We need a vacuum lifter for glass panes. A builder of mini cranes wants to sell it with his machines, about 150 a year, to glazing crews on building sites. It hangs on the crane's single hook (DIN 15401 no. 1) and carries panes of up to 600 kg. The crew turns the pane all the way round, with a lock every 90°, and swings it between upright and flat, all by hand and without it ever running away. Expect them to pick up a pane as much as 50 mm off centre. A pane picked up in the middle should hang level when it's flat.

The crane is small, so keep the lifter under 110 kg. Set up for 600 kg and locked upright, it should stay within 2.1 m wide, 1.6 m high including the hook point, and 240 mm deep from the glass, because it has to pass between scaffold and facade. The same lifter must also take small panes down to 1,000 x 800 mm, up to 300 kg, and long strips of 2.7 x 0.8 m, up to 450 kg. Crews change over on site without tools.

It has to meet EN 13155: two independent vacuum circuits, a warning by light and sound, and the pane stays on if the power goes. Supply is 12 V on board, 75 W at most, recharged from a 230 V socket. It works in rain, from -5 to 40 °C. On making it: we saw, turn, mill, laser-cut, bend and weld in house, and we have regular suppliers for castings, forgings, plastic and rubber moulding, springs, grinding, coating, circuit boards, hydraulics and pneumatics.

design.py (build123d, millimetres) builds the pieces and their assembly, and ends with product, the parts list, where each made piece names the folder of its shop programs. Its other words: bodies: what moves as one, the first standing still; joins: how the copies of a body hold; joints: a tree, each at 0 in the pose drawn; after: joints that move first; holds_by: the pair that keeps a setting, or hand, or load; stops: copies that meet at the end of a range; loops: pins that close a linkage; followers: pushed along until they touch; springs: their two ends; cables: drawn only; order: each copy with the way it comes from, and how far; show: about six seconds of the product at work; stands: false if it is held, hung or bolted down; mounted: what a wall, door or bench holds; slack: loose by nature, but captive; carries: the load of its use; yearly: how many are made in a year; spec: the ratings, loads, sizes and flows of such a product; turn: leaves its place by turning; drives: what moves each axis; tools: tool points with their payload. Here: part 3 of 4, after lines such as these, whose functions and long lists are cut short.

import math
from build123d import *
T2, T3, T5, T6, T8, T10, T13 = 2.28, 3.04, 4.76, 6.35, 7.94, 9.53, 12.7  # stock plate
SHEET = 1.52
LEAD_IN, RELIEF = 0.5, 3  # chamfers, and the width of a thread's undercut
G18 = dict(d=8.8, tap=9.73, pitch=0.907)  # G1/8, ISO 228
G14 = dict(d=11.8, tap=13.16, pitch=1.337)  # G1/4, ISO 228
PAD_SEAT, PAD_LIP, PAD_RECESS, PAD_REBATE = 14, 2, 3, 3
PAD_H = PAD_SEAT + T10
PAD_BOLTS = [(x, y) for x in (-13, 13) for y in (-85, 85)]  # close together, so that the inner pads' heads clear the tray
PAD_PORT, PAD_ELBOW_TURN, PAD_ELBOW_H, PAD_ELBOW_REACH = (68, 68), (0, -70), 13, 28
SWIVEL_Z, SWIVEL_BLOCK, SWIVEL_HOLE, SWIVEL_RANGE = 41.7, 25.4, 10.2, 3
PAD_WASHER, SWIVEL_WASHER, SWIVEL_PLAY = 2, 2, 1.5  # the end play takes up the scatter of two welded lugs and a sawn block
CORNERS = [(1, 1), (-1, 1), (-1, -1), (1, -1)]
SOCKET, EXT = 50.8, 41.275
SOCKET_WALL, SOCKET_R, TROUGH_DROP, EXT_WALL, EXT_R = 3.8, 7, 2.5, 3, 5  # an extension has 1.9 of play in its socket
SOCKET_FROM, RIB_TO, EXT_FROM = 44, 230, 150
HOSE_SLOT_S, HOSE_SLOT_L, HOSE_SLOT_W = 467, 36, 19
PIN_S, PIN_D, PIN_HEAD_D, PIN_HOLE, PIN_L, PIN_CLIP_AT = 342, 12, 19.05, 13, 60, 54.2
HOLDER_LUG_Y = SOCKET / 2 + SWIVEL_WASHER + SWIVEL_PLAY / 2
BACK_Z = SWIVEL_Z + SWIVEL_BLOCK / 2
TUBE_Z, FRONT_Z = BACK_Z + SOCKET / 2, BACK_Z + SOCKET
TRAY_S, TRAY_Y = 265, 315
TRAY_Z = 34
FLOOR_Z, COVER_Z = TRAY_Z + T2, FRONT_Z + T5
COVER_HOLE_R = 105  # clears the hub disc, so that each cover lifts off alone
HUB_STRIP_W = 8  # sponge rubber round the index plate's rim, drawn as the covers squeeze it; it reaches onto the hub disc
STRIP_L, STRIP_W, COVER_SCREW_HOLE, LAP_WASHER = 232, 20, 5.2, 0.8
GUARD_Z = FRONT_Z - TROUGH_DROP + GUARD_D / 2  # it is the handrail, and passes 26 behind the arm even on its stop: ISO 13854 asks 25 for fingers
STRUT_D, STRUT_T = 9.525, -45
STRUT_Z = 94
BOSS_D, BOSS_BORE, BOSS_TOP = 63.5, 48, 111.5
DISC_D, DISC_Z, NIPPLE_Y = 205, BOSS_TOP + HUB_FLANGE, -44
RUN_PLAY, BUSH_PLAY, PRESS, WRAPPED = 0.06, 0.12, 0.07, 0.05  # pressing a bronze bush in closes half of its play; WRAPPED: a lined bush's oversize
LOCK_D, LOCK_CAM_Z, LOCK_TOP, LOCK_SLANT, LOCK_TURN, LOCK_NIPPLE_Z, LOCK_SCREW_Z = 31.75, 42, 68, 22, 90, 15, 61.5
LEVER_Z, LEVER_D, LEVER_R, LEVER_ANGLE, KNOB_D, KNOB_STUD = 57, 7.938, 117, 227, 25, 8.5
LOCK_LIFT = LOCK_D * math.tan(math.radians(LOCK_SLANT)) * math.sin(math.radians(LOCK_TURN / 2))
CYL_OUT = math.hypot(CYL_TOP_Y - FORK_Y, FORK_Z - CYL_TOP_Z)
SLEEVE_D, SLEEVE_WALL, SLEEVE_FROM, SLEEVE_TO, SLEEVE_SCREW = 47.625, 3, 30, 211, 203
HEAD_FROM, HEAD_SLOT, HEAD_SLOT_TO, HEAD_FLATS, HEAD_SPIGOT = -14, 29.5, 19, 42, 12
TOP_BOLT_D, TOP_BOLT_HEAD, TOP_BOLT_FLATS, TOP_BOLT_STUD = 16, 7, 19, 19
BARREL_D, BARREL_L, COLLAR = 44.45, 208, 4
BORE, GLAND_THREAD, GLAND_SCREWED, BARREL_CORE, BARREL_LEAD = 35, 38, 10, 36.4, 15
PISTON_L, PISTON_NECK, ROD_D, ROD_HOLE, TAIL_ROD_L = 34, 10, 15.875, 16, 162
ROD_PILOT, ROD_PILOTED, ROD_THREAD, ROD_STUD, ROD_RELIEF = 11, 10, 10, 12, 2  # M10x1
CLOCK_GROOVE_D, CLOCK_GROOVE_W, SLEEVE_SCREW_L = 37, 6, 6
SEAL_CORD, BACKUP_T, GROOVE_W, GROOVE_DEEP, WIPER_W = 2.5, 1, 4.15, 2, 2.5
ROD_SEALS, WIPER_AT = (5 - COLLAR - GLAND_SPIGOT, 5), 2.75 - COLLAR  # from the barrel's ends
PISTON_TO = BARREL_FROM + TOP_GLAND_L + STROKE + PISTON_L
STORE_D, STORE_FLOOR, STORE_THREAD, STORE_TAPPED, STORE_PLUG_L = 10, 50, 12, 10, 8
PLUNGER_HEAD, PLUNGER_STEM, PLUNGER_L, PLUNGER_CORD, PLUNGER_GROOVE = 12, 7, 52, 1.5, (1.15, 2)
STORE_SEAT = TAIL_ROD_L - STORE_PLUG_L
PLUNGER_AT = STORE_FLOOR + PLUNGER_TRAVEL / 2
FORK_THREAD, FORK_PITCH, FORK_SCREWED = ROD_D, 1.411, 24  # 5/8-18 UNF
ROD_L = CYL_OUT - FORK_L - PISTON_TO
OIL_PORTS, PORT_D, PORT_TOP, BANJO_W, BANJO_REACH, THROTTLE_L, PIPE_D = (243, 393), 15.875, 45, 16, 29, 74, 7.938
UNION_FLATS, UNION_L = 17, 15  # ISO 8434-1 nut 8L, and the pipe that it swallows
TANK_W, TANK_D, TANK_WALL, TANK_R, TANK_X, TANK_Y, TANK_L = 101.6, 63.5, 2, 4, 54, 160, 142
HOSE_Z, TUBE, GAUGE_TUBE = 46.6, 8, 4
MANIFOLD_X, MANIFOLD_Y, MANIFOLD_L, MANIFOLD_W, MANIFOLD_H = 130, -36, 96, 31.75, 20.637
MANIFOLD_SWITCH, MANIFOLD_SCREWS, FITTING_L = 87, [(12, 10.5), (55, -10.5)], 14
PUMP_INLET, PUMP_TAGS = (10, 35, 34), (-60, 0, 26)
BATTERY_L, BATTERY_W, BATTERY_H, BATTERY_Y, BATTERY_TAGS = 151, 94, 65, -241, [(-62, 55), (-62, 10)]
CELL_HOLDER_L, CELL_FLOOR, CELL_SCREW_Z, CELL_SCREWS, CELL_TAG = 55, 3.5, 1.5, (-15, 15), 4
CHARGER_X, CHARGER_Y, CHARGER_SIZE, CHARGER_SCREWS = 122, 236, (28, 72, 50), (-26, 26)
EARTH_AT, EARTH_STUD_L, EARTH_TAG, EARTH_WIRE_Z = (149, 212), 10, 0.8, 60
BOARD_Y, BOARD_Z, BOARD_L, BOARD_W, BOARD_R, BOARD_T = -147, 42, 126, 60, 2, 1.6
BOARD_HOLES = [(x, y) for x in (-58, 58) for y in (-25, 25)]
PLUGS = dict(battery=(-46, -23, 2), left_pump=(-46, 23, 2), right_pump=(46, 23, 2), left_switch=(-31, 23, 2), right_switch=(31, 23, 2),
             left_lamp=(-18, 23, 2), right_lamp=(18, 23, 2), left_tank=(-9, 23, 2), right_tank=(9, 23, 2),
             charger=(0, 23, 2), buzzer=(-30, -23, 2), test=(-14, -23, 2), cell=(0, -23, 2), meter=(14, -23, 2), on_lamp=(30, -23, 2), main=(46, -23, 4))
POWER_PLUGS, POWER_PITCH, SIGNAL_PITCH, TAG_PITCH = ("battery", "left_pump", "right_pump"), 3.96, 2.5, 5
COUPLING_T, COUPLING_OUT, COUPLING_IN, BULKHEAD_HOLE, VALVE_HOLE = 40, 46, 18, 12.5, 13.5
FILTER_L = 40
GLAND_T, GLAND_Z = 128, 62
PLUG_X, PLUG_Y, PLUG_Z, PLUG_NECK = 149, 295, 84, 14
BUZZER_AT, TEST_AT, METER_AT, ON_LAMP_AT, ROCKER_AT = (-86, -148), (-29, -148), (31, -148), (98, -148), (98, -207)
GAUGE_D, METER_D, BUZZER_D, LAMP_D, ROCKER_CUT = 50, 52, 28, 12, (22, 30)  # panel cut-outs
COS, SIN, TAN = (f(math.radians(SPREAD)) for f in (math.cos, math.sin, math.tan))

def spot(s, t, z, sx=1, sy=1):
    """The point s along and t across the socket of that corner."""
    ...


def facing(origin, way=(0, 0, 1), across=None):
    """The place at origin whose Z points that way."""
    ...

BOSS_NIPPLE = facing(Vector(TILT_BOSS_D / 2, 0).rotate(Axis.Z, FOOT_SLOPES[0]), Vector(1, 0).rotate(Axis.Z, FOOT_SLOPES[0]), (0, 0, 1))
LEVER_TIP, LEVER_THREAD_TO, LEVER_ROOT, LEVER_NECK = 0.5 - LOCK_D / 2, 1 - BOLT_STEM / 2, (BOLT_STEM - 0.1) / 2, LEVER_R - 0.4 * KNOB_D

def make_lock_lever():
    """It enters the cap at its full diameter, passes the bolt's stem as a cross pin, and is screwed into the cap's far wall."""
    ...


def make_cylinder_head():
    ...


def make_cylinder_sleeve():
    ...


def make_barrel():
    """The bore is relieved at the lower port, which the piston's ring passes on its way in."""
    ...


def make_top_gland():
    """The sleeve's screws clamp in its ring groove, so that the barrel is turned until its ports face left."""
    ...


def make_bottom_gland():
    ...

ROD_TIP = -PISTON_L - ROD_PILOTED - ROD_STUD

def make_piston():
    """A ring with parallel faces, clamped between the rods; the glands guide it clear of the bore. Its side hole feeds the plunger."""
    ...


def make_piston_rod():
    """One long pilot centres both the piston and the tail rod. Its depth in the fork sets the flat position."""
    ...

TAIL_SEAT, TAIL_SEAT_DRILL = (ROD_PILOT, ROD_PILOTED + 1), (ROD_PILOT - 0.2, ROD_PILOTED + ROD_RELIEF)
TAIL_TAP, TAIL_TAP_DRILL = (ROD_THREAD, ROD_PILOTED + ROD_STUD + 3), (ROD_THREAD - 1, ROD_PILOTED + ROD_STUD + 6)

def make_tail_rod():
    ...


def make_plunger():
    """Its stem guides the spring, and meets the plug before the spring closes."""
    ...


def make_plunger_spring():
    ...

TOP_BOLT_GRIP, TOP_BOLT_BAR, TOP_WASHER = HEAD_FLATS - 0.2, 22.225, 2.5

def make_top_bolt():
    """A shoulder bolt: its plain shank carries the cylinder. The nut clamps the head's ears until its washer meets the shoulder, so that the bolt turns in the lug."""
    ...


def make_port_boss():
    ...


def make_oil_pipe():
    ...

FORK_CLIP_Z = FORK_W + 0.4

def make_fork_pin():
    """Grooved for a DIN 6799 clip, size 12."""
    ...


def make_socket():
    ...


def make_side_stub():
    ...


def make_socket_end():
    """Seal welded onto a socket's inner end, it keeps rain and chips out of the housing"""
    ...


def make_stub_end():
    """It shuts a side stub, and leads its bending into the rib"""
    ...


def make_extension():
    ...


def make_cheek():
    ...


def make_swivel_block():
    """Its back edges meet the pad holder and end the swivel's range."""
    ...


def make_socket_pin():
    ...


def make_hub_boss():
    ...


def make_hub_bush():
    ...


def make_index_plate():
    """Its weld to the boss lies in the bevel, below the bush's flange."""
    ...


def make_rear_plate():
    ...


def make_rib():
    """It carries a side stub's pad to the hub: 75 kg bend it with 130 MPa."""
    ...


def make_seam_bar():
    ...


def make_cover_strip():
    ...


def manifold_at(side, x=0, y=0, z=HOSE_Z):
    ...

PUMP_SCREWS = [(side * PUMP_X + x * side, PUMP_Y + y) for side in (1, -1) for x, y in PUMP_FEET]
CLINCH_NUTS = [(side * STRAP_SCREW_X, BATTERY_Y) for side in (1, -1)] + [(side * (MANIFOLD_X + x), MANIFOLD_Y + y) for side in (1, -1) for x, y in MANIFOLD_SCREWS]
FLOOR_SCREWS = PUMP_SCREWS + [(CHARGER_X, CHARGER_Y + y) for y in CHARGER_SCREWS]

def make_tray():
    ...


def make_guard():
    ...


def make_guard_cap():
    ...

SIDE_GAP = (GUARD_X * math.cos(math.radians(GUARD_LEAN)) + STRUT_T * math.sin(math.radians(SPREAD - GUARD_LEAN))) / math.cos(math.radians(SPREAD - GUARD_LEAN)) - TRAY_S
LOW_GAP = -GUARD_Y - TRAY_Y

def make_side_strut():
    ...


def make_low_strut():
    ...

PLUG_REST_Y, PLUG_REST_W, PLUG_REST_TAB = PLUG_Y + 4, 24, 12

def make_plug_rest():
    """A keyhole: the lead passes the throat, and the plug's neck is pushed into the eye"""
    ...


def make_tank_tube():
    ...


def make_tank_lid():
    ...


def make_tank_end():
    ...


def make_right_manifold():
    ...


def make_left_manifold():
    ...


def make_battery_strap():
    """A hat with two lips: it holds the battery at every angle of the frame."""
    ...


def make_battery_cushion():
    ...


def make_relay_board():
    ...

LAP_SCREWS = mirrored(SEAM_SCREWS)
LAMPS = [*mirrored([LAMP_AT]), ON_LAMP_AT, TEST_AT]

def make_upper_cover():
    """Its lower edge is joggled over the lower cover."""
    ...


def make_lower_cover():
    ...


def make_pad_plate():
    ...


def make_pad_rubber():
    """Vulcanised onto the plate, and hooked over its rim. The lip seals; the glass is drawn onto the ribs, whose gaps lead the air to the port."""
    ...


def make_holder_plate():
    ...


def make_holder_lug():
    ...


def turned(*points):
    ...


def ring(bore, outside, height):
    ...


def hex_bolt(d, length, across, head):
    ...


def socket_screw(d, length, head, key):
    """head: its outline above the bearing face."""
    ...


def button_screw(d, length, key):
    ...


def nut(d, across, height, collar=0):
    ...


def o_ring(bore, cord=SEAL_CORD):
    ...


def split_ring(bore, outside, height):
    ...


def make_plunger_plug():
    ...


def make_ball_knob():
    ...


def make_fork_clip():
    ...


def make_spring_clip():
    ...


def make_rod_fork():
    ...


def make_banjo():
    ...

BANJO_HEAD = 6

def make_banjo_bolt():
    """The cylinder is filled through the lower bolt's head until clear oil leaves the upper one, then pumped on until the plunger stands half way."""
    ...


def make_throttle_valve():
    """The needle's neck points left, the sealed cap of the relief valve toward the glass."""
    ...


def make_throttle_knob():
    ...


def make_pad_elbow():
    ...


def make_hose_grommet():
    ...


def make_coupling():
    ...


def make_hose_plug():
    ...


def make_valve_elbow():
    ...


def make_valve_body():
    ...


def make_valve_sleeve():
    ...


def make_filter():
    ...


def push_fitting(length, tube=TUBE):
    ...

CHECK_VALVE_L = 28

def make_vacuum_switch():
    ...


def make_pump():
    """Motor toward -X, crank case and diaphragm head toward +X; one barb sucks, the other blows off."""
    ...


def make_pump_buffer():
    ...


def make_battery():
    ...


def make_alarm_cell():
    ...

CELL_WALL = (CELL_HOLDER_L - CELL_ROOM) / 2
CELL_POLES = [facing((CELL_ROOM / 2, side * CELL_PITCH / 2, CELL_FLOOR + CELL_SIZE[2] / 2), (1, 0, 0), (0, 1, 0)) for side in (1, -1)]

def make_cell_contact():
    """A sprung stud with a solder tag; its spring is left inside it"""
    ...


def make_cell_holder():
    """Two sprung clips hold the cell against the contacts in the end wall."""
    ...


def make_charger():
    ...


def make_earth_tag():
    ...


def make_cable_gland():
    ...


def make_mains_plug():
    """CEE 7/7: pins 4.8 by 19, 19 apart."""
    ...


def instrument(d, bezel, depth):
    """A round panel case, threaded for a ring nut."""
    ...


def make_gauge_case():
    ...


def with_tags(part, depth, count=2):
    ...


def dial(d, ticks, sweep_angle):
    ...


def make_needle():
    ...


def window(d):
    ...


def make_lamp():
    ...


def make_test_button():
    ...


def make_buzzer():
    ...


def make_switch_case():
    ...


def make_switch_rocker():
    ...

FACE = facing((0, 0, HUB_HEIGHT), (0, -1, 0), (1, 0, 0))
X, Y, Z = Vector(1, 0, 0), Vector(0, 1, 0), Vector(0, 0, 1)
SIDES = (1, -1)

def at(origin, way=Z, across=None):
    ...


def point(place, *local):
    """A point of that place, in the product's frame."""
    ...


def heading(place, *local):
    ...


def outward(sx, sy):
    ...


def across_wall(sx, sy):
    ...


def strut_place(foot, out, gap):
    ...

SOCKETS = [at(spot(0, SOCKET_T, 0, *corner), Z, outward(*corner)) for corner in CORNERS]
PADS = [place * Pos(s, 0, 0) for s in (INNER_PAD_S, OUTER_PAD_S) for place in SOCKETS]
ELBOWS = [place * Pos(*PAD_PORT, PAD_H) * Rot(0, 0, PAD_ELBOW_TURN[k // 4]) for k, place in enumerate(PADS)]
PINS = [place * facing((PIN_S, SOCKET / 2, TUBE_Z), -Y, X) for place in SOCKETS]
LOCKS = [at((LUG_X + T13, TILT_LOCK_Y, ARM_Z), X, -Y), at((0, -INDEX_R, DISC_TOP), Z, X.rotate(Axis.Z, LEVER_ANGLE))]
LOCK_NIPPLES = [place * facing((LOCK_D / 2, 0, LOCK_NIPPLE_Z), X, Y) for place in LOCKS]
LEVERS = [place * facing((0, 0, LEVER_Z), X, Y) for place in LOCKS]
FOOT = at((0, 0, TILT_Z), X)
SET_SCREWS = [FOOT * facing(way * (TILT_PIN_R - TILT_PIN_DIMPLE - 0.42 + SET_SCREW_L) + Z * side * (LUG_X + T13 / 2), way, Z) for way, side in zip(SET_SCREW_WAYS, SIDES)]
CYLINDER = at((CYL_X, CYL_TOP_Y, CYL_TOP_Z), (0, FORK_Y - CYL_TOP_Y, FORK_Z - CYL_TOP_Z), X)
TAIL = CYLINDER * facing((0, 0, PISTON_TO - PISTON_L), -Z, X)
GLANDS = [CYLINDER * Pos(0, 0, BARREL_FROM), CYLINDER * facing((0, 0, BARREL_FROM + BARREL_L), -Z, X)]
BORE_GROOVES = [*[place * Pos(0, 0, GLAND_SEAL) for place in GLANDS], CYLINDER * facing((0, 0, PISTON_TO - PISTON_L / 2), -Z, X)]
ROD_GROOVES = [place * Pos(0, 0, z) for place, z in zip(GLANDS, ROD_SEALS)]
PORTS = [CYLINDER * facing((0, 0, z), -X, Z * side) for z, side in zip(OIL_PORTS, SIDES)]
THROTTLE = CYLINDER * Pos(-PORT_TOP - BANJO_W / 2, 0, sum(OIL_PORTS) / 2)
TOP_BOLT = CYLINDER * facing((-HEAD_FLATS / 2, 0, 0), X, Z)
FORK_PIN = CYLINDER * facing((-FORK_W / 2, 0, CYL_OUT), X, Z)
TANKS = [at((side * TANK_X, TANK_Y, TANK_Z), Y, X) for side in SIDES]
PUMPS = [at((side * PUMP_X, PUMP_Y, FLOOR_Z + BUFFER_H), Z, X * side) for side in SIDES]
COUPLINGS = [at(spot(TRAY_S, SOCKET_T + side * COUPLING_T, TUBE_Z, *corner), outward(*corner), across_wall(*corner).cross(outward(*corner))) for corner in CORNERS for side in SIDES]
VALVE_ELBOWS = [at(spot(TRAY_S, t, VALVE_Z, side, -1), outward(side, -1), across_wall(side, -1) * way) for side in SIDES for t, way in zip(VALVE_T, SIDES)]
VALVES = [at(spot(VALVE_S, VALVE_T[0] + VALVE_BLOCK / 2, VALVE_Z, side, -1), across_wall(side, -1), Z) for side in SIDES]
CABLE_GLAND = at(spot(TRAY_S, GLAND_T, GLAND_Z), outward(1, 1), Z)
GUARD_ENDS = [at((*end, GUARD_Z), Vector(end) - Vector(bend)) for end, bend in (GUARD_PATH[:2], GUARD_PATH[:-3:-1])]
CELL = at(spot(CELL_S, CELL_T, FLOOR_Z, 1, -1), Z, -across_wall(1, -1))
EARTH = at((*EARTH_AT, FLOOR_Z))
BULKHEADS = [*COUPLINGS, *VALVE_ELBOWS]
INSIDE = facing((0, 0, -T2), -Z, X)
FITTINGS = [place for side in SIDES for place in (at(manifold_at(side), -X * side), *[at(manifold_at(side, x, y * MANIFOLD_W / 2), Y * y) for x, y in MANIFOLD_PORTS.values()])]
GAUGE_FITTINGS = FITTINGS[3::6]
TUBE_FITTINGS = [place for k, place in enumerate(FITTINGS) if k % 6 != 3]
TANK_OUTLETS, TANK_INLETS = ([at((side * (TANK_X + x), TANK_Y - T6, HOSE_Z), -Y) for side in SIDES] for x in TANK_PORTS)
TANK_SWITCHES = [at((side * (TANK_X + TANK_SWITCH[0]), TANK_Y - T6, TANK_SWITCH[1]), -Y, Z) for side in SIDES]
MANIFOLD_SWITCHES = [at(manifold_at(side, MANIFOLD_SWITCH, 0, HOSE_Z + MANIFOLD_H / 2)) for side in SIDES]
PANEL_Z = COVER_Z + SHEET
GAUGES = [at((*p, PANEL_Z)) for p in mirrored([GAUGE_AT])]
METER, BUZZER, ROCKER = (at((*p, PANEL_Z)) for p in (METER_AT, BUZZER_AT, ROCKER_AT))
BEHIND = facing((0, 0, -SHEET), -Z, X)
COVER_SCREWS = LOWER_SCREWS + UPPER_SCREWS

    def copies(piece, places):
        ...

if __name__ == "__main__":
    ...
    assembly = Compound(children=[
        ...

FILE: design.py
        *copies(socket_screw(4, 10, [], 2), [place * facing((0, -LEVER_ROOT - 10, LOCK_SCREW_Z), -Y, X) for place in LOCKS]),  # Stem screw
        *copies(make_lock_lever(), LEVERS),  # Lock lever
        *copies(make_ball_knob(), [place * Pos(0, 0, LEVER_R) for place in LEVERS]),  # Ball knob
        CYLINDER * make_cylinder_head(),  # Cylinder head-1
        CYLINDER * make_cylinder_sleeve(),  # Cylinder sleeve-1
        GLANDS[0] * make_barrel(),  # Barrel-1
        GLANDS[0] * make_top_gland(),  # Top gland-1
        GLANDS[1] * make_bottom_gland(),  # Bottom gland-1
        CYLINDER * Pos(0, 0, PISTON_TO - PISTON_L) * make_piston(),  # Piston-1
        CYLINDER * Pos(0, 0, PISTON_TO) * make_piston_rod(),  # Piston rod-1
        TAIL * make_tail_rod(),  # Tail rod-1
        TAIL * Pos(0, 0, PLUNGER_AT) * make_plunger(),  # Plunger-1
        TAIL * Pos(0, 0, PLUNGER_AT + PLUNGER_HEAD / 2) * o_ring(7.5, PLUNGER_CORD),  # Plunger seal-1
        TAIL * Pos(0, 0, PLUNGER_AT + PLUNGER_HEAD) * make_plunger_spring(),  # Plunger spring-1
        TAIL * Pos(0, 0, STORE_SEAT) * make_plunger_plug(),  # Plunger plug-1
        *copies(o_ring(BORE - 2 * GROOVE_DEEP), [place * Pos(0, 0, BACKUP_T / 2) for place in BORE_GROOVES]),  # Bore seal
        *copies(split_ring(BORE - 2 * GROOVE_DEEP, BORE, BACKUP_T), [place * Pos(0, 0, -GROOVE_W / 2) for place in BORE_GROOVES]),  # Bore backup
        *copies(o_ring(15), [place * Pos(0, 0, BACKUP_T / 2) for place in ROD_GROOVES]),  # Rod seal
        *copies(split_ring(16, 20, BACKUP_T), [place * Pos(0, 0, -GROOVE_W / 2) for place in ROD_GROOVES]),  # Rod backup
        GLANDS[1] * Pos(0, 0, WIPER_AT - WIPER_W / 2) * ring(15.6, 20, WIPER_W),  # Rod wiper-1
        *copies(button_screw(5, SLEEVE_SCREW_L, 3), [CYLINDER * facing((side * (CLOCK_GROOVE_D / 2 + SLEEVE_SCREW_L), 0, SLEEVE_SCREW), X * side) for side in SIDES]),  # Sleeve screw
        *copies(make_port_boss(), PORTS),  # Port boss
        *copies(make_banjo(), [place * Pos(0, 0, PORT_TOP + BANJO_W / 2) for place in PORTS]),  # Banjo
        *copies(make_banjo_bolt(), [place * Pos(0, 0, PORT_TOP + BANJO_W) for place in PORTS]),  # Banjo bolt
        *copies(button_screw(5, 6, 3), [place * Pos(0, 0, PORT_TOP + BANJO_W + BANJO_HEAD) for place in PORTS]),  # Bleed screw
        *copies(make_oil_pipe(), [THROTTLE * facing((0, 0, side * (THROTTLE_L / 2 - UNION_L)), Z * side) for side in (-1, 1)]),  # Oil pipe
        THROTTLE * make_throttle_valve(),  # Throttle valve-1
        THROTTLE * facing((-28, 0, 0), -X) * make_throttle_knob(),  # Throttle knob-1
        CYLINDER * Pos(0, 0, CYL_OUT) * make_rod_fork(),  # Rod fork-1
        FORK_PIN * make_fork_pin(),  # Fork pin-1
        FORK_PIN * Pos(0, 0, FORK_CLIP_Z) * Rot(0, 0, 180) * make_fork_clip(),  # Fork clip-1
        TOP_BOLT * make_top_bolt(),  # Top bolt-1
        TOP_BOLT * Pos(0, 0, HEAD_FLATS) * ring(13, 24, TOP_WASHER),  # Top washer-1
        TOP_BOLT * Pos(0, 0, HEAD_FLATS + TOP_WASHER) * nut(12, 18, 10.8, 3.6),  # Top nut-1
        FACE * make_tray(),  # Tray-1
        FACE * make_hub_boss(),  # Hub boss-1
        *copies(make_hub_bush(), [at((0, 0, BOSS_TOP), -Z), at((0, 0, TRAY_Z))]),  # Hub bush
        at((0, 0, FRONT_Z)) * make_index_plate(),  # Index plate-1
        at((0, 0, BACK_Z - T6)) * make_rear_plate(),  # Rear plate-1
        at((0, 0, COVER_Z)) * ring(DISC_D + RUN_PLAY, 2 * COVER_HOLE_R - RUN_PLAY, HUB_STRIP_W),  # Hub strip-1
        *copies(make_socket(), [place * Pos(0, 0, TUBE_Z) for place in SOCKETS]),  # Socket
        *copies(make_side_stub(), [at((0, 0, TUBE_Z), Z, X * side) for side in SIDES]),  # Side stub
        *copies(make_socket_end(), [place * facing((SOCKET_FROM, 0, TUBE_Z), -X, Y) for place in SOCKETS]),  # Socket end
        *copies(make_stub_end(), [at((side * RIB_TO, 0, TUBE_Z), X * side) for side in SIDES]),  # Stub end
        *copies(make_rib(), [at((0, side * T13 / 2, TUBE_Z), -Y * side, X * side) for side in SIDES]),  # Rib
        *copies(make_seam_bar(), [at((0, 0, FRONT_Z)), at((0, 0, COVER_Z), -Z, -X)]),  # Seam bar
        *copies(make_cover_strip(), [at((0, 0, FRONT_Z), Z, X * side) for side in SIDES]),  # Cover strip
        at((0, 0, GUARD_Z)) * make_guard(),  # Guard-1
        *copies(make_guard_cap(), GUARD_ENDS),  # Guard cap
        *copies(make_side_strut(), [strut_place(spot(TRAY_S, STRUT_T, STRUT_Z, side), outward(side, 1), SIDE_GAP) for side in SIDES]),  # Side strut
        strut_place((0, -TRAY_Y, STRUT_Z), -Y, LOW_GAP) * make_low_strut(),  # Low strut-1
        at((PLUG_X, PLUG_REST_Y, PLUG_Z), Y) * make_plug_rest(),  # Plug rest-1
        *copies(make_tank_tube(), TANKS),  # Tank tube
        *copies(make_tank_lid(), [place * Pos(0, 0, TANK_L) for place in TANKS]),  # Tank lid
        *copies(make_tank_end(), [TANKS[0] * Pos(0, 0, -T6), TANKS[1] * Rot(0, 180, 0)]),  # Tank end
        *copies(make_extension(), [place * Pos(0, 0, TUBE_Z) for place in SOCKETS]),  # Extension
        *copies(make_hose_grommet(), [place * Pos(HOSE_SLOT_S, 0, TUBE_Z + EXT / 2 - EXT_WALL) for place in SOCKETS]),  # Hose grommet
        *copies(make_cheek(), [place * facing((0, y, BACK_Z), -Y, X) for place in PADS[4:] for y in (EXT / 2 + T5, -EXT / 2)]),  # Cheek
        *copies(make_socket_pin(), PINS),  # Socket pin
        *copies(make_spring_clip(), [place * Pos(0, 0, PIN_CLIP_AT) for place in PINS]),  # Spring clip
        *copies(make_swivel_block(), [place * Pos(0, 0, SWIVEL_Z) for place in PADS]),  # Swivel block
        *copies(hex_bolt(10, 80, 16, 6.4), [place * facing((0, HOLDER_LUG_Y + T5, SWIVEL_Z), Y, X) for place in PADS]),  # Swivel bolt
        *copies(nut(10, 16, 8.4, 3), [place * facing((0, -HOLDER_LUG_Y - T5, SWIVEL_Z), -Y, X) for place in PADS]),  # Swivel nut
        *copies(ring(10.5, 20, SWIVEL_WASHER), [place * facing((0, side * (HOLDER_LUG_Y - SWIVEL_WASHER), SWIVEL_Z), Y * side) for place in PADS for side in SIDES]),  # Swivel washer
        *copies(make_holder_plate(), [place * Pos(0, 0, PAD_H) for place in PADS]),  # Holder plate
        *copies(make_holder_lug(), [place * facing((0, y, SWIVEL_Z), -Y, X) for place in PADS for y in (HOLDER_LUG_Y + T5, -HOLDER_LUG_Y)]),  # Holder lug
        *copies(make_pad_plate(), [place * Pos(0, 0, PAD_SEAT) for place in PADS]),  # Pad plate
        *copies(make_pad_rubber(), PADS),  # Pad rubber
        *copies(ring(8.4, 24, PAD_WASHER), [place * Pos(*p, PAD_H + T5) for place in PADS for p in PAD_BOLTS]),  # Pad washer
        *copies(hex_bolt(8, 16, 13, 5.3), [place * Pos(*p, PAD_H + T5 + PAD_WASHER) for place in PADS for p in PAD_BOLTS]),  # Pad bolt
        *copies(make_pad_elbow(), ELBOWS),  # Pad elbow
        *copies(make_coupling(), COUPLINGS),  # Coupling
        *copies(make_hose_plug(), COUPLINGS),  # Hose plug

        *copies(nut(12, 18, 6), [place * INSIDE for place in BULKHEADS] + [at((*p, PANEL_Z)) * BEHIND * Rot(0, 0, 30) for p in LAMPS]),  # Thin nut
        *copies(make_valve_elbow(), VALVE_ELBOWS),  # Valve elbow
        *copies(make_valve_body(), VALVES),  # Valve body
        *copies(make_valve_sleeve(), VALVES),  # Valve sleeve
        *copies(make_filter(), [place * INSIDE * Pos(0, 0, 6) for place in VALVE_ELBOWS[::2]]),  # Filter
        at(manifold_at(1)) * make_right_manifold(),  # Right manifold-1
        at(manifold_at(-1)) * make_left_manifold(),  # Left manifold-1
        *copies(push_fitting(FITTING_L), TUBE_FITTINGS + TANK_OUTLETS),  # Push fitting
        *copies(push_fitting(FITTING_L, GAUGE_TUBE), GAUGE_FITTINGS),  # Gauge fitting
        *copies(push_fitting(CHECK_VALVE_L), TANK_INLETS),  # Check valve
        *copies(make_vacuum_switch(), MANIFOLD_SWITCHES),  # Vacuum switch
        *copies(make_vacuum_switch(), TANK_SWITCHES),  # Pump switch
        *copies(socket_screw(4, 25, [(7, 0), (7, 4, 0.35)], 3), [at((*p, HOSE_Z + MANIFOLD_H / 2)) for p in CLINCH_NUTS[2:]]),  # Manifold screw
        *copies(turned((4, -0.9), (5.4, -0.9), (5.4, 0), (7.9, 0), (7.9, 2), (4, 2)), [at((*p, TRAY_Z), -Z) for p in CLINCH_NUTS]),  # Clinch nut
        *copies(make_pump(), PUMPS),  # Pump
        *copies(make_pump_buffer(), [at((*p, FLOOR_Z)) for p in PUMP_SCREWS]),  # Pump buffer
        *copies(button_screw(4, 8, 2.5), [at((*p, TRAY_Z), -Z) for p in FLOOR_SCREWS] + [at((*p, FLOOR_Z + SHEET)) for p in CLINCH_NUTS[:2]]),  # Floor screw
        at((0, BATTERY_Y, FLOOR_Z)) * make_battery(),  # Battery-1
        at((0, BATTERY_Y, FLOOR_Z + BATTERY_H)) * make_battery_cushion(),  # Battery cushion-1
        at((0, BATTERY_Y, FLOOR_Z)) * make_battery_strap(),  # Battery strap-1
        at((CHARGER_X, CHARGER_Y, FLOOR_Z)) * make_charger(),  # Charger-1
        CELL * make_cell_holder(),  # Cell holder-1
        *copies(make_cell_contact(), [CELL * pole for pole in CELL_POLES]),  # Cell contact
        *copies(button_screw(3, 6, 2), [CELL * Pos(x, 0, CELL_SCREW_Z) for x in CELL_SCREWS]),  # Cell screw
        CELL * Pos(0, 0, CELL_FLOOR) * make_alarm_cell(),  # Alarm cell-1
        EARTH * Pos(0, 0, -T2) * turned((0, 0), (4, 0), (4, EARTH_STUD_L, 0.45), (0, EARTH_STUD_L)),  # Earth stud-1
        EARTH * make_earth_tag(),  # Earth tag-1
        EARTH * Pos(0, 0, EARTH_TAG) * Rot(0, 0, 30) * nut(4, 7, 3.2, 1.8),  # Earth nut-1
        CABLE_GLAND * make_cable_gland(),  # Cable gland-1
        CABLE_GLAND * INSIDE * nut(12, 15, 4),  # Gland nut-1
        at((PLUG_X, PLUG_Y, PLUG_Z), Y) * make_mains_plug(),  # Mains plug-1
        *copies(ring(3, 4.2, BOARD_Z - TRAY_Z), [at((x, BOARD_Y + y, TRAY_Z)) for x, y in BOARD_HOLES]),  # Standoff
        at((0, BOARD_Y, BOARD_Z)) * make_relay_board(),  # Relay board-1
        *copies(button_screw(3, 6, 2), [at((x, BOARD_Y + y, BOARD_Z + BOARD_T)) for x, y in BOARD_HOLES]),  # Board screw
        at((0, 0, COVER_Z)) * make_lower_cover(),  # Lower cover-1
        at((0, 0, COVER_Z)) * make_upper_cover(),  # Upper cover-1
        *copies(button_screw(4, 6, 2.5), [at((*p, PANEL_Z)) for p in COVER_SCREWS]),  # Cover screw
        *copies(ring(4.3, 9, LAP_WASHER), [at((*p, PANEL_Z + SHEET)) for p in LAP_SCREWS]),  # Lap washer
        *copies(button_screw(4, 8, 2.5), [at((*p, PANEL_Z + SHEET + LAP_WASHER)) for p in LAP_SCREWS]),  # Lap screw
        *copies(make_gauge_case(), GAUGES),  # Gauge case
        *copies(dial(49, 11, 270), GAUGES),  # Gauge dial
        *copies(make_needle(), [place * Rot(0, 0, -45) for place in GAUGES]),  # Gauge needle
        *copies(window(49), GAUGES),  # Gauge window
        *copies(ring(GAUGE_D, 57, 5), [place * BEHIND for place in GAUGES]),  # Gauge ring
        METER * with_tags(instrument(METER_D, 58, 28), 28),  # Meter case-1
        METER * dial(51, 9, 120),  # Meter dial-1
        METER * Rot(0, 0, 150) * make_needle(),  # Meter needle-1
        METER * window(51),  # Meter window-1
        METER * BEHIND * ring(METER_D, 59, 5),  # Meter ring-1
        BUZZER * make_buzzer(),  # Buzzer-1
        BUZZER * BEHIND * ring(BUZZER_D, 34, 4),  # Buzzer ring-1
        *copies(make_lamp(), [at((*p, PANEL_Z)) for p in LAMPS[:2]]),  # Green lamp
        at((*ON_LAMP_AT, PANEL_Z)) * make_lamp(),  # Yellow lamp-1
        at((*TEST_AT, PANEL_Z)) * make_test_button(),  # Test button-1
        ROCKER * make_switch_case(),  # Switch case-1
        ROCKER * make_switch_rocker(),  # Switch rocker-1
    ])


# Hoses and wires
HOSE, MAINS, POWER_WIRE, SIGNAL_WIRE = 10, 6, 2.6, 1.6
BEND = 3.3  # radius, in diameters

# For each run: the straight length at either end, and the corners between them. The panel's leads and gauge tubes lie in loops of 280 and more,
# so that it is lifted right out with all of them plugged in inside the housing
RUNS = {
    "pad 1": (69, 55, (401, 280, 42), (400, 197, 54)),
    "pad 2": (79, 60, (-391, 283, 42), (-324, 319, 62)),
    "pad 3": (63, 56, (-342, -371, 62), (-307, -339, 110), (-334, -213, 118)),
    "pad 4": (79, 60, (403, -285, 42), (340, -321, 58), (287, -302, 72)),
    "pad 5": (16, 61, (870, 536, 72), (795, 503, 76), (404, 281, 76), (367, 260, 122), (365, 141, 110), (312, 97, 77), (302, 165, 89), (317, 233, 136)),
    "pad 6": (15, 45, (-858, 558, 73), (-791, 510, 74), (-393, 279, 68), (-379, 264, 135), (-446, 247, 124), (-453, 186, 98)),
    "pad 7": (16, 69, (-870, -536, 72), (-795, -503, 76), (-405, -280, 76), (-369, -260, 125), (-321, -343, 102)),
    "pad 8": (17, 52, (858, -558, 73), (790, -511, 77), (403, -281, 76), (372, -266, 123), (304, -314, 119), (227, -278, 104), (315, -230, 130), (369, -208, 95)),
    "right suction": (12, 7, (94, 83, 36)),
    "right tank": (8, 25, (10, 94, 37), (67, 78, 50), (112, 43, 40), (95, -41, 55), (91, -114, 42), (115, -222, 42), (87, -246, 44)),
    "right filter": (6, 11, (80, -161, 82), (135, -142, 40)),
    "right gauge": (29, 35, (135, -83, 76), (125, -87, 105), (228, -95, 101), (240, -91, 64)),
    "right far low": (23, 7, (79, -82, 42), (-36, -40, 44), (-96, -54, 42), (-157, -70, 66)),
    "right low": (18, 12),
    "right far high": (54, 13, (95, 47, 52), (59, 70, 43), (-49, 62, 44), (-83, 51, 44), (-112, 77, 76), (-160, 79, 52)),
    "right high": (14, 12, (172, 40, 44), (161, 92, 46)),
    "right pump": (18, 13, (77, -135, 63), (81, -112, 40), (98, -60, 40), (100, -4, 40), (92, 40, 51)),
    "right switch": (26, 9, (73, -145, 63), (86, -124, 51), (120, -85, 48), (150, -73, 72), (205, -71, 96)),
    "right pump switch": (33, 13, (10, -96, 83), (15, -117, 38), (7, -54, 38), (43, -29, 38), (32, 27, 38), (43, 104, 38), (29, 112, 38)),
    "right lamp": (16, 8, (30, -129, 63), (91, -152, 87), (110, -156, 89), (108, -159, 107), (133, -91, 107), (120, -45, 71)),
    "left suction": (11, 17, (-122, 87, 50)),
    "left tank": (15, 13, (-52, 109, 42), (-111, 34, 42), (-100, -39, 56), (-86, -123, 42), (-117, -215, 43), (-96, -262, 52)),
    "left filter": (16, 14, (-93, -160, 50), (-135, -105, 46)),
    "left gauge": (22, 34, (-133, -74, 78), (-124, -88, 107), (-234, -90, 97), (-237, -99, 63)),
    "left far low": (15, 13, (-78, -55, 52), (-58, -111, 41), (55, -106, 48), (113, -175, 51)),
    "left low": (20, 12, (-135, -120, 48), (-126, -160, 49)),
    "left far high": (106, 13, (-108, 88, 41), (-51, 110, 51), (51, 96, 49), (112, 100, 49), (128, 159, 49)),
    "left high": (89, 10, (-177, 126, 43), (-119, 132, 41), (-129, 168, 60)),
    "left pump": (15, 21, (-69, -139, 54), (-71, -120, 41), (-116, -52, 40), (-90, -17, 40), (-122, 20, 41)),
    "left switch": (22, 7, (-71, -142, 68), (-84, -130, 48), (-120, -86, 50), (-150, -72, 72), (-204, -68, 95)),
    "left pump switch": (33, 7, (-9, -97, 89), (-37, -101, 38), (-35, -40, 38), (-55, 22, 38), (-42, 42, 38), (-39, 110, 38), (-31, 117, 45)),
    "left lamp": (15, 8, (-51, -143, 73), (-74, -157, 86), (-94, -174, 96), (-106, -154, 107), (-129, -91, 107), (-105, -58, 75)),
    "battery plus": (24, 10),
    "battery minus": (30, 10, (-74, -165, 76), (-84, -160, 46)),
    "charger": (29, 25, (-4, -103, 92), (-21, -108, 50), (24, -63, 38), (56, -16, 38), (74, 78, 38), (88, 145, 39), (125, 152, 67)),
    "buzzer": (16, 10, (-81, -192, 58), (-87, -273, 75), (-103, -277, 77), (-94, -184, 78)),
    "test": (23, 8, (-82, -188, 74), (-83, -246, 87), (-94, -245, 100), (-80, -181, 99), (-49, -168, 78)),
    "meter": (15, 8, (79, -191, 61), (88, -271, 70), (94, -270, 82), (85, -198, 67), (52, -165, 68)),
    "on lamp": (16, 12, (78, -186, 72), (88, -267, 74), (110, -268, 75), (121, -197, 81)),
    "main": (34, 13, (79, -184, 84), (89, -233, 79), (91, -302, 100), (121, -302, 100), (132, -258, 97)),
    "cell": (15, 8, (12, -175, 53), (73, -190, 51), (141, -209, 49)),
    "mains": (12, 87, (195, 212, 124), (257, 255, 74)),
}


def stations(corners, radius):
    """Points and headings along straights and bends through the corners."""
    ways = [(b - a).normalized() for a, b in zip(corners, corners[1:])]
    found = [(corners[0], ways[0])]
    for corner, before, after in zip(corners[1:], ways, ways[1:]):
        half = math.radians(before.get_angle(after)) / 2
        tangent, middle = max(radius * math.tan(half), 1.5), (before + after).normalized()
        apex = corner + (after - before) * (radius * (1 / math.cos(half) - 1) / max(2 * math.sin(half), 1e-6))
        found += [(corner - before * tangent, before), (apex, middle), (corner + after * tangent, after)] if half > max(0.3, 2.1 / radius) else [(corner - before * tangent, before), (corner + after * tangent, after)]
    found.append((corners[-1], ways[-1]))
    return [found[0], *[b for a, b in zip(found, found[1:-1]) if min((b[0] - a[0]).length, (b[0] - corners[-1]).length) > 2], found[-1]]


def lay(name, d, finishes, starts, ends, body="frame"):
    """One cable for each pair of ends, side by side along the run."""
    first, last, *corners = RUNS[name]
    cables = []
    for k, (finish, start, end) in enumerate(zip(finishes, starts, ends)):
        beside = Vector(1, 1, 1) * (0.8 * d * (k - (len(starts) - 1) / 2))
        way = [start.position, point(start, 0, 0, first), *[point(FACE, Vector(c) + beside) for c in corners], point(end, 0, 0, last), end.position]
        cables.append({"d": d, "finish": finish, "through": [[body if n == 0 else "frame", p, h] for n, (p, h) in enumerate(stations(way, BEND * d))]})
    return cables


def poles(plug):
    x, y, count = PLUGS[plug]
    pitch = POWER_PITCH if plug in POWER_PLUGS else SIGNAL_PITCH
    return [at((x + (k - (count - 1) / 2) * pitch, BOARD_Y + y, BOARD_Z + BOARD_T)) for k in range(count)]


def panel_tags(place, depth, count=2):
    return [at((place[0] + (k - (count - 1) / 2) * TAG_PITCH, place[1], PANEL_Z - depth - 5), -Z) for k in range(count)]


BLUE_HOSE, BLACK_HOSE, TWO_CORES = "#1e96d2 plastic", "black rubber", ["red plastic", "black plastic"]
BARBS = [place * facing((PAD_ELBOW_REACH, 0, PAD_ELBOW_H), X) for place in ELBOWS]
MANIFOLD_TAILS = [place * Pos(0, 0, FITTING_L) for place in FITTINGS]
COUPLING_TAILS = [place * facing((0, 0, -COUPLING_IN), -Z) for place in BULKHEADS]
# The right circuit holds two opposite inner pads and the outer pads of the other diagonal; the left one holds the rest.
PAD_COUPLINGS, PAD_HOSES = (1, 2, 5, 6, 0, 3, 4, 7), (BLUE_HOSE, BLACK_HOSE, BLUE_HOSE, BLACK_HOSE, BLUE_HOSE, BLACK_HOSE, BLACK_HOSE, BLUE_HOSE)
FEEDS = {"right": {"far low": (0, 5), "low": (2, 7), "far high": (4, 3), "high": (5, 1)}, "left": {"far low": (0, 6), "low": (2, 4), "far high": (4, 0), "high": (5, 2)}}
LINES = [(f"pad {k + 1}", HOSE, [finish], [BARBS[k]], [COUPLINGS[n] * Pos(0, 0, COUPLING_OUT)], f"pad {k + 1}") for k, (n, finish) in enumerate(zip(PAD_COUPLINGS, PAD_HOSES))]
for k, (name, side, finish) in enumerate(zip(FEEDS, SIDES, (BLUE_HOSE, BLACK_HOSE))):
    tails = MANIFOLD_TAILS[6 * k:]
    LINES += [
        (f"{name} suction", TUBE, [finish], [PUMPS[k] * facing((PUMP_INLET[0], side * PUMP_INLET[1], PUMP_INLET[2]), -X)], [TANK_INLETS[k] * Pos(0, 0, CHECK_VALVE_L)]),
        (f"{name} tank", TUBE, [finish], [TANK_OUTLETS[k] * Pos(0, 0, FITTING_L)], [COUPLING_TAILS[9 + 2 * k]]),
        (f"{name} filter", TUBE, [finish], [VALVE_ELBOWS[2 * k] * INSIDE * Pos(0, 0, 6 + FILTER_L)], [tails[1]]),
        (f"{name} gauge", GAUGE_TUBE, [finish], [GAUGES[k] * facing((0, -16, -38), -Y)], [tails[3]]),
        *[(f"{name} {feed}", TUBE, [finish], [tails[port]], [COUPLING_TAILS[n]]) for feed, (port, n) in FEEDS[name].items()],
        (f"{name} pump", POWER_WIRE, TWO_CORES, poles(f"{name}_pump"), [PUMPS[k] * facing((PUMP_TAGS[0], side * y, PUMP_TAGS[2]), -X) for y in (-6, 6)]),
        *[(f"{name} {lead}", SIGNAL_WIRE, ["red plastic", core], poles(f"{name}_{plug}"), [place * Pos(0, y, 34) for y in (-3, 3)]) for lead, plug, core, place in (
            ("switch", "switch", "white plastic", MANIFOLD_SWITCHES[k]), ("pump switch", "tank", "yellow plastic", TANK_SWITCHES[k]))],
        (f"{name} lamp", SIGNAL_WIRE, TWO_CORES, poles(f"{name}_lamp"), panel_tags(LAMPS[k], 20))]
LINES += [
    *[(f"battery {name}", POWER_WIRE, [core], [pole], [at((x, BATTERY_Y + BATTERY_W / 2 + 6, FLOOR_Z + z), Y)])
      for name, core, pole, (x, z) in zip(("plus", "minus"), TWO_CORES, poles("battery"), BATTERY_TAGS)],
    ("charger", SIGNAL_WIRE, TWO_CORES, poles("charger"), [at((CHARGER_X + x, CHARGER_Y - CHARGER_SIZE[1] / 2, HOSE_Z), -Y) for x in (-3, 3)]),
    *[(plug.replace("_", " "), SIGNAL_WIRE, TWO_CORES, poles(plug), panel_tags(place, depth)) for plug, place, depth in (
        ("buzzer", BUZZER_AT, 20), ("test", TEST_AT, 20), ("meter", METER_AT, 28), ("on_lamp", ON_LAMP_AT, 20))],
    ("main", SIGNAL_WIRE, ["red plastic", "red plastic", "orange plastic", "orange plastic"], poles("main"), panel_tags(ROCKER_AT, 20, 4)),
    ("cell", SIGNAL_WIRE, TWO_CORES, poles("cell"), [CELL * pole * Pos(0, 0, CELL_WALL + CELL_TAG) for pole in CELL_POLES]),
    ("mains", MAINS, [BLACK_HOSE], [at((PLUG_X, PLUG_Y - 2, PLUG_Z), -Y)], [CABLE_GLAND * Pos(0, 0, (CHARGER_X + CHARGER_SIZE[0] / 2 + GLAND_T * SIN) / COS - TRAY_S)])]
EARTH_WAY = [point(EARTH, 7.5, 0, 8), point(EARTH, 7.5, 0, EARTH_WIRE_Z - FLOOR_Z), point(FACE, CHARGER_X + CHARGER_SIZE[0] / 2, EARTH_AT[1], EARTH_WIRE_Z)]
CABLES = [cable for line in LINES for cable in lay(*line)]
CABLES.append({"d": POWER_WIRE, "finish": "green and yellow plastic", "through": [["frame", p, h] for p, h in stations(EARTH_WAY, BEND * POWER_WIRE)]})


def made(finish, material, *names, **more):
    return {name: dict(folder=name.lower().replace(" ", "_"), material=material, finish=finish, **more) for name in names}


def unit(name, finish, material, grams, *threads, **more):
    return dict(bought=name, finish=finish, material=material, grams=grams, **({"threads": list(threads)} if threads else {}), **more)


def thread(male, d, pitch, start, end):
    start, end = ([0, 0, p] if isinstance(p, (int, float)) else list(p) for p in (start, end))
    return {"male": male, "d": d, "pitch": pitch, "from": start, "to": end}


def named(name, numbers):
    return [f"{name}-{k}" for k in numbers]


def put(what, place, way, travel):
    """It comes from that way, in the axes of that place."""
    return {"put": [what] if isinstance(what, str) else what, "from": list(heading(place, way)), "travel": travel}


def put_by(what, place, *moves):
    return {"put": [what] if isinstance(what, str) else what, "path": [list(heading(place, move)) for move in moves]}


def group(name, first, *steps):
    return {"group": name, "steps": [{"put": [first] if isinstance(first, str) else first}, *steps]}


def welds(piece, *others):
    return [[piece, other, "weld"] for other in others]


BLUE, BLACK, ZINC, STEEL = "#22386b paint", "#26272a paint", "zinc steel", "structural steel S355"
CRMO, CASE_STEEL = "alloy steel 42CrMo4", "case-hardening steel 16MnCr5"
MILD, BRONZE, NICKEL, BRASS = "mild steel S235", "phosphor bronze", "nickel", "brass"
G18_THREAD, G14_THREAD = (G18["tap"], G18["pitch"]), (G14["tap"], G14["pitch"])
GAUGE, VOLTMETER = "vacuum gauge 50 mm, -1 to 0 bar, panel mount, push-in 4 mm", "panel voltmeter 52 mm, 8 to 16 V"
SLIDE_VALVE, QUICK_COUPLING = "3/2 hand slide valve G1/4 for vacuum", "self-closing quick coupling NW5, bulkhead M12x1, with its hose plug"
MAIN_SWITCH, THROTTLE_VALVE = "two-pole rocker switch 22 x 30, 12 V 16 A, snap-in", "hydraulic throttle check valve with relief valve set to 400 bar, for 8L pipe, 630 bar"
CELL_HOLDER = "holder for a 9 V block, with contacts and solder tags"
LOCK_NAMES, CIRCUITS = ("tilt lock", "rotation lock"), ("right", "left")
TWO, FOUR, EIGHT = range(1, 3), range(1, 5), range(1, 9)


def pad_copies(k):
    bolts = range(4 * k - 3, 4 * k + 1)
    return [f"Pad plate-{k}", f"Pad rubber-{k}", f"Pad elbow-{k}", f"Holder plate-{k}", *named("Holder lug", (2 * k - 1, 2 * k)),
            *named("Pad washer", bolts), *named("Pad bolt", bolts), f"Swivel bolt-{k}", f"Swivel nut-{k}", *named("Swivel washer", (2 * k - 1, 2 * k))]


def pad_groups(k):
    place, bolts = PADS[k - 1], range(4 * k - 3, 4 * k + 1)
    return [group(f"holder {k}", f"Holder plate-{k}", put(named("Holder lug", (2 * k - 1, 2 * k)), place, Z, 20)),
            group(f"pad {k}", f"Pad plate-{k}", put(f"Pad rubber-{k}", place, -Z, 30), put(f"Pad elbow-{k}", place, Z, 20), put(f"@holder {k}", place, Z, 30),
                  put(named("Pad washer", bolts), place, Z, 15), put(named("Pad bolt", bolts), place, Z, 25))]


def hang_pad(k):
    place = PADS[k - 1]
    return [put(f"@pad {k}", place, -Z, 60), put(named("Swivel washer", (2 * k - 1, 2 * k)), place, X, 40), put(f"Swivel bolt-{k}", place, Y, 85), put(f"Swivel nut-{k}", place, -Y, 20)]


def fit_lock(k):
    place, lever = LOCKS[k - 1], LEVERS[k - 1]
    return [put(f"Lined bush-{k}", place, -Z, 15), put(f"Lock spring-{k}", place, -Z, 50), put(f"Lock bolt-{k}", place, -Z, 80), put(f"Lock cap-{k}", place, Z, 35),
            put(f"Lock lever-{k}", lever, Z, 25), put(f"Stem screw-{k}", place, -Y, 12), put(f"Ball knob-{k}", lever, Z, 15)]


def circuit_groups(k):
    fittings, name = range(5 * k - 4, 5 * k + 1), CIRCUITS[k - 1]
    return [group(f"{name} manifold", f"{name.capitalize()} manifold-1", *[put(f"Push fitting-{n}", TUBE_FITTINGS[n - 1], Z, 10) for n in fittings],
                  put(f"Gauge fitting-{k}", GAUGE_FITTINGS[k - 1], Z, 10), put(f"Vacuum switch-{k}", FACE, Z, 10)),
            group(f"{name} pump", f"Pump-{k}", put(named("Pump buffer", range(4 * k - 3, 4 * k + 1)), FACE, -Z, 10)),
            group(f"{name} valve", [f"Valve body-{k}", f"Valve sleeve-{k}"], put(f"Valve elbow-{2 * k - 1}", VALVES[k - 1], -Z, 12), put(f"Valve elbow-{2 * k}", VALVES[k - 1], Z, 12)),
            group(f"{name} tank", f"Tank tube-{k}", put(f"Tank lid-{k}", FACE, Y, 10), put(f"Tank end-{k}", FACE, -Y, 10))]


def fit_circuit(k, side):
    name, elbow = CIRCUITS[k - 1], VALVE_ELBOWS[2 * k - 2]
    return [put_by(f"Push fitting-{10 + k}", FACE, -Y * 7, Z * 90), put_by(f"Check valve-{k}", FACE, -Y * 7, -X * side * 28, Z * 90), put_by(f"Pump switch-{k}", FACE, -Y * 6, Z * 50),
            put_by(f"@{name} manifold", FACE, -Y * 6, Z * 90), put(named("Manifold screw", (2 * k - 1, 2 * k)), FACE, Z, 30),
            put(f"@{name} pump", FACE, Z, 90), put(f"@{name} valve", elbow, Z, 25), put_by(named("Thin nut", (7 + 2 * k, 8 + 2 * k)), FACE, outward(side, -1) * -18, Y * 20, Z * 70),
            put_by(f"Filter-{k}", FACE, outward(side, -1) * -12, Z * 70)]


ORDER = [
    group("arm", "Arm tube-1", put("Tilt boss-1", FACE, -Y, 55), put("Foot pin-1", FACE, X, 65), put("Top cap-1", FACE, Y, 20), put("Lifting eye-1", FACE, Y, 70),
          put("Shelf-1", FACE, -X, 20), put("Top lug-1", FACE, -Y, 20), put("Gusset-1", FACE, Y - X, 20), put("Lock block-1", FACE, X, 20),
          put("Block bush-1", FACE, X, 12), put("Tilt bush-1", FACE, X, 30), put("Tilt bush-2", FACE, -X, 30), put("Grease nipple-1", FOOT * BOSS_NIPPLE, Z, 10)),
    group("hub", "Hub disc-1", put("Spindle-1", FACE, Z, 115), put(["Stop pad-1", "Lock housing-2"], FACE, Z, 20), put(["Tilt lug-1", "Lock lug-1"], FACE, Z, 20),
          put("Lug spacer-1", FACE, -X, 20), put("Fork lug-1", FACE, -X, 20), put("Lock housing-1", FACE, X, 20), put("Lined bush-3", FACE, -X, 15),
          put("Grease nipple-2", FACE, Z, 10), put("Grease nipple-3", FACE, -Z, 18), *[put(f"Grease nipple-{k + 3}", place, Z, 10) for k, place in zip(TWO, LOCK_NIPPLES)], *fit_lock(1), *fit_lock(2)),
    group("barrel", "Barrel-1", put(named("Port boss", TWO), CYLINDER, -X, 10)),
    group("sleeve", "Cylinder sleeve-1", put("Cylinder head-1", CYLINDER, -Z, 20)),
    group("top gland", "Top gland-1", put("Bore backup-1", GLANDS[0], Z, 35), put("Bore seal-1", GLANDS[0], Z, 35), put("Rod seal-1", GLANDS[0], -Z, 10), put("Rod backup-1", GLANDS[0], -Z, 10)),
    group("bottom gland", "Bottom gland-1", put("Bore backup-2", GLANDS[1], Z, 35), put("Bore seal-2", GLANDS[1], Z, 35),
          *[put(copy, GLANDS[1], -Z, 15) for copy in ("Rod seal-2", "Rod backup-2", "Rod wiper-1")]),
    group("piston", "Piston-1", put("Bore backup-3", CYLINDER, Z, 25), put("Bore seal-3", CYLINDER, -Z, 25)),
    group("plunger", "Plunger-1", put("Plunger seal-1", TAIL, -Z, 10)),
    group("tail rod", "Tail rod-1", put("@plunger", TAIL, Z, 90), put("Plunger spring-1", TAIL, Z, 80), put("Plunger plug-1", TAIL, Z, 12)),
    group("rod", "Piston rod-1", put("@bottom gland", CYLINDER, -Z, 110), put("@piston", CYLINDER, -Z, 60), put("@tail rod", CYLINDER, -Z, 25)),
    group("bypass", ["Throttle valve-1", "Throttle knob-1"], put("Oil pipe-1", CYLINDER, -Z, 12), put("Oil pipe-2", CYLINDER, Z, 12), put("Banjo-1", CYLINDER, -Z, 12), put("Banjo-2", CYLINDER, Z, 12)),
    group("cylinder", "@barrel", put("@rod", CYLINDER, Z, 260), put("@top gland", CYLINDER, -Z, 100), put("@sleeve", CYLINDER, -Z, 50),
          put("Sleeve screw-1", CYLINDER, X, 12), put("Sleeve screw-2", CYLINDER, -X, 12), put("@bypass", CYLINDER, -X, 20), put(named("Banjo bolt", TWO), CYLINDER, -X, 30),
          put(named("Bleed screw", TWO), CYLINDER, -X, 10), put("Rod fork-1", CYLINDER, Z, 30)),
    *[step for k in EIGHT for step in pad_groups(k)],
    *[step for k in TWO for step in circuit_groups(k)],
    *[group(f"extension {k}", f"Extension-{k}", put(f"Cheek-{2 * k - 1}", SOCKETS[k - 1], Y, 10), put(f"Cheek-{2 * k}", SOCKETS[k - 1], -Y, 10),
            put(f"Swivel block-{k + 4}", FACE, -Z, 10), put(f"Hose grommet-{k}", FACE, Z, 10), *hang_pad(k + 4)) for k in FOUR],
    group("panel", "Lower cover-1", *[put([f"Gauge {part}-{k}" for part in ("case", "dial", "needle", "window")], FACE, Z, 50) for k in TWO],
          put([f"Meter {part}-1" for part in ("case", "dial", "needle", "window")], FACE, Z, 40), put(["Switch case-1", "Switch rocker-1"], FACE, Z, 30),
          put(["Buzzer-1", "Green lamp-1", "Green lamp-2", "Yellow lamp-1", "Test button-1"], FACE, Z, 30),
          put(["Gauge ring-1", "Gauge ring-2", "Meter ring-1", "Buzzer ring-1"], FACE, -Z, 50), put(named("Thin nut", range(13, 17)), FACE, -Z, 30)),
    *[group(f"socket {k}", f"Socket-{k}", put(f"Socket end-{k}", SOCKETS[k - 1], -X, 10)) for k in FOUR],
    *[group(f"stub {k}", f"Side stub-{k}", put(f"Stub end-{k}", FACE, -X * side, 10), put(f"Rib-{k}", FACE, -X * side, 10)) for k, side in zip(TWO, SIDES)],
    group("frame", "Hub boss-1", put("Rear plate-1", FACE, -Z, 30), *[put(f"@stub {k}", FACE, Z, 70) for k in TWO], *[put(f"@socket {k}", FACE, Z, 70) for k in FOUR],
          put("Index plate-1", FACE, Z, 20), put(named("Swivel block", FOUR), FACE, -Z, 10), put("Tray-1", FACE, -Z, 1), put("@right tank", FACE, Z, 80), put("@left tank", FACE, Z, 80),
          put(named("Seam bar", TWO) + named("Cover strip", TWO), FACE, Z, 15), put("Plug rest-1", FACE, X, 15), put("Guard-1", FACE, Z, 30),
          *[put(f"Guard cap-{k}", place, Z, 10) for k, place in zip(TWO, GUARD_ENDS)],
          *[put(f"Side strut-{k}", FACE, across_wall(side, 1), 20) for k, side in zip(TWO, SIDES)], put("Low strut-1", FACE, X, 20),
          put("Hub bush-1", FACE, Z, 35), put("Hub bush-2", FACE, -Z, 35), put("Hub strip-1", FACE, Z, 12), put(named("Clinch nut", range(1, 7)) + named("Standoff", FOUR) + ["Earth stud-1"], FACE, -Z, 12),
          put("Earth tag-1", FACE, Z, 12), put("Earth nut-1", FACE, Z, 12), put(["Cell holder-1", *named("Cell contact", TWO)], FACE, Z, 80), put(named("Cell screw", TWO), FACE, Z, 10),
          *[step for k in EIGHT for step in (put([f"Coupling-{k}", f"Hose plug-{k}"], COUPLINGS[k - 1], Z, 25), put_by(f"Thin nut-{k}", FACE, outward(*CORNERS[(k - 1) // 2]) * -18, Z * 70))],
          put("Cable gland-1", CABLE_GLAND, Z, 12), put_by("Gland nut-1", FACE, outward(1, 1) * -8, Z * 70), *[step for k, side in zip(TWO, SIDES) for step in fit_circuit(k, side)],
          put("Charger-1", FACE, Z, 80), put(named("Floor screw", range(1, 11)), FACE, -Z, 12), put("Relay board-1", FACE, Z, 80), put(named("Board screw", FOUR), FACE, Z, 10),
          put("Battery-1", FACE, Z, 80), put("Battery cushion-1", FACE, Z, 20), put("Battery strap-1", FACE, Z, 80), put(named("Floor screw", (11, 12)), FACE, Z, 12),
          put("Alarm cell-1", FACE, Z, 80), put("Mains plug-1", FACE, Y, 15), *[step for k in FOUR for step in hang_pad(k)]),
    {"put": ["@hub"]}, {**put("@arm", FACE, Z, 80), "aside": {f"{name}-1": list(heading(FACE, X * LOCK_LIFT)) for name in ("Lock bolt", "Lock cap", "Stem screw", "Lock lever", "Ball knob")}},
    put("Tilt pin-1", FACE, X, 115), *[put(f"Set screw-{k}", place, Z, 20) for k, place in zip(TWO, SET_SCREWS)],
    put("@cylinder", FACE, Z, 60), put("Top washer-1", FACE, Z, 45), put("Top nut-1", FACE, Z, 45), put("Top bolt-1", FACE, -X, 65), put("Fork pin-1", FACE, -X, 42), put("Fork clip-1", CYLINDER, Z, 25),
    put("@frame", FACE, -Z, 120), put("Thrust washer-1", FACE, -Z, 25), put("Tab washer-1", FACE, -Z, 20), put("Spindle nut-1", FACE, -Z, 20),
    put_by("@panel", FACE, Z * 12, -Y * 18, Z * 36, -Y * 162, Z * 70), put_by("Upper cover-1", FACE, Z * 20, Y * 340),
    put(named("Lap washer", FOUR), FACE, Z, 5), put(named("Lap screw", FOUR), FACE, Z, 10), put(named("Cover screw", range(1, 6)), FACE, Z, 100),
    put_by(named("Cover screw", range(6, 9)), FACE, Z * 10, X * 170, Z * 100),
    *[step for k in FOUR for step in (put(f"@extension {k}", SOCKETS[k - 1], X, 225), put(f"Socket pin-{k}", SOCKETS[k - 1], Y, 62), put(f"Spring clip-{k}", SOCKETS[k - 1], X, 25))],
]

product = {
    "name": "Vacuum glass lifter",
    "yearly": 150,
    "pieces": {
        **made(BLUE, STEEL, "Arm tube", "Foot pin", "Top cap", "Shelf", "Gusset", "Top lug", "Lock block", "Tilt boss", "Hub disc", "Spindle", "Tilt lug", "Lock lug",
               "Fork lug", "Lug spacer", "Stop pad", "Hub boss", "Index plate", "Rear plate", "Socket", "Side stub", "Stub end", "Rib", "Extension", "Cheek", "Swivel block"),
        **made(BLUE, MILD, "Tray", "Socket end", "Seam bar", "Cover strip", "Guard", "Guard cap", "Side strut", "Low strut", "Plug rest", "Tank tube", "Tank lid", "Tank end"),
        **made("steel", STEEL, "Lifting eye"),
        **made(BLUE, CASE_STEEL, "Lock housing", "Lock cap"),
        **made(BLUE, CRMO, "Lock lever", threads=[thread(True, 6, 1, LEVER_TIP, LEVER_THREAD_TO), thread(True, 6, 1, LEVER_NECK + 2, LEVER_NECK + KNOB_STUD)]),
        **made(BLACK, STEEL, "Holder plate", "Holder lug"),
        **made("#303133 paint", "aluminium 6061-T6", "Pad plate"),
        **made("black rubber", "rubber EPDM", "Pad rubber"),
        **made("black foam", "foam", "Battery cushion"),
        **made("stainless steel", "stainless steel 304", "Upper cover", "Lower cover", "Battery strap"),
        **made("aluminium", "aluminium 6061-T6", "Right manifold", "Left manifold"),
        **made("bronze", BRONZE, "Hub bush", "Plunger"),
        **made("bronze", BRONZE, "Top gland", "Bottom gland", threads=[thread(True, GLAND_THREAD, 1.5, RELIEF, GLAND_SCREWED)]),
        **made("steel", CRMO, "Piston"),
        **made("chrome", CRMO, "Piston rod", threads=[thread(True, ROD_THREAD, 1, ROD_TIP, ROD_TIP + ROD_STUD - ROD_RELIEF), thread(True, FORK_THREAD, FORK_PITCH, ROD_L - 2, ROD_L + FORK_SCREWED)]),
        **made("chrome", CRMO, "Tail rod", threads=[thread(False, ROD_THREAD, 1, TAIL_SEAT_DRILL[1], TAIL_TAP[1]), thread(False, STORE_THREAD, 1, TAIL_ROD_L - STORE_TAPPED, TAIL_ROD_L)]),
        **made("chrome", CRMO, "Tilt pin", "Lock bolt"),
        **made(ZINC, STEEL, "Barrel", threads=[thread(False, GLAND_THREAD, 1.5, 0, GLAND_SCREWED), thread(False, GLAND_THREAD, 1.5, BARREL_L - GLAND_SCREWED, BARREL_L)]),
        **made(ZINC, STEEL, "Cylinder head", "Cylinder sleeve", "Port boss", "Oil pipe", "Thrust washer"),
        **made(ZINC, CRMO, "Top bolt", threads=[thread(True, 12, 1.75, TOP_BOLT_GRIP + RELIEF, TOP_BOLT_GRIP + TOP_BOLT_STUD)]),
        **made(ZINC, CRMO, "Fork pin", "Socket pin"),
        **made("stainless steel", "stainless steel 304", "Lock spring", "Plunger spring"),
        **made("green", "FR4", "Relay board"),
        **{name: {"bought": size} for name, size in {
            "Set screw": "ISO4026 M6x12", "Stem screw": "ISO4026 M4x10", "Sleeve screw": "ISO7380 M5x6", "Top nut": "ISO7040 M12", "Top washer": "ISO7089 M12", "Fork clip": "DIN6799 12",
            "Bore seal": "ORING 31x2.5", "Rod seal": "ORING 15x2.5", "Plunger seal": "ORING 7.5x1.5", "Swivel bolt": "ISO4017 M10x80", "Swivel nut": "ISO7040 M10", "Swivel washer": "NYLON M10",
            "Pad bolt": "ISO4017 M8x16", "Thin nut": "ISO4035 M12x1", "Manifold screw": "ISO4762 M4x25", "Clinch nut": "CLINCH M4", "Floor screw": "ISO7380 M4x8",
            "Standoff": "STANDOFF M3x8", "Board screw": "ISO7380 M3x6", "Cell screw": "ISO7380 M3x6", "Cover screw": "ISO7380 M4x6", "Cable gland": "GLAND M12",
            "Earth stud": "STUD M4x10", "Earth nut": "ISO10511 M4", "Lap screw": "ISO7380 M4x8", "Lap washer": "ISO7089 M4"}.items()},
        "Pad washer": unit("large washer ISO 7093, 8.4 x 24 x 2", ZINC, "steel", 6),
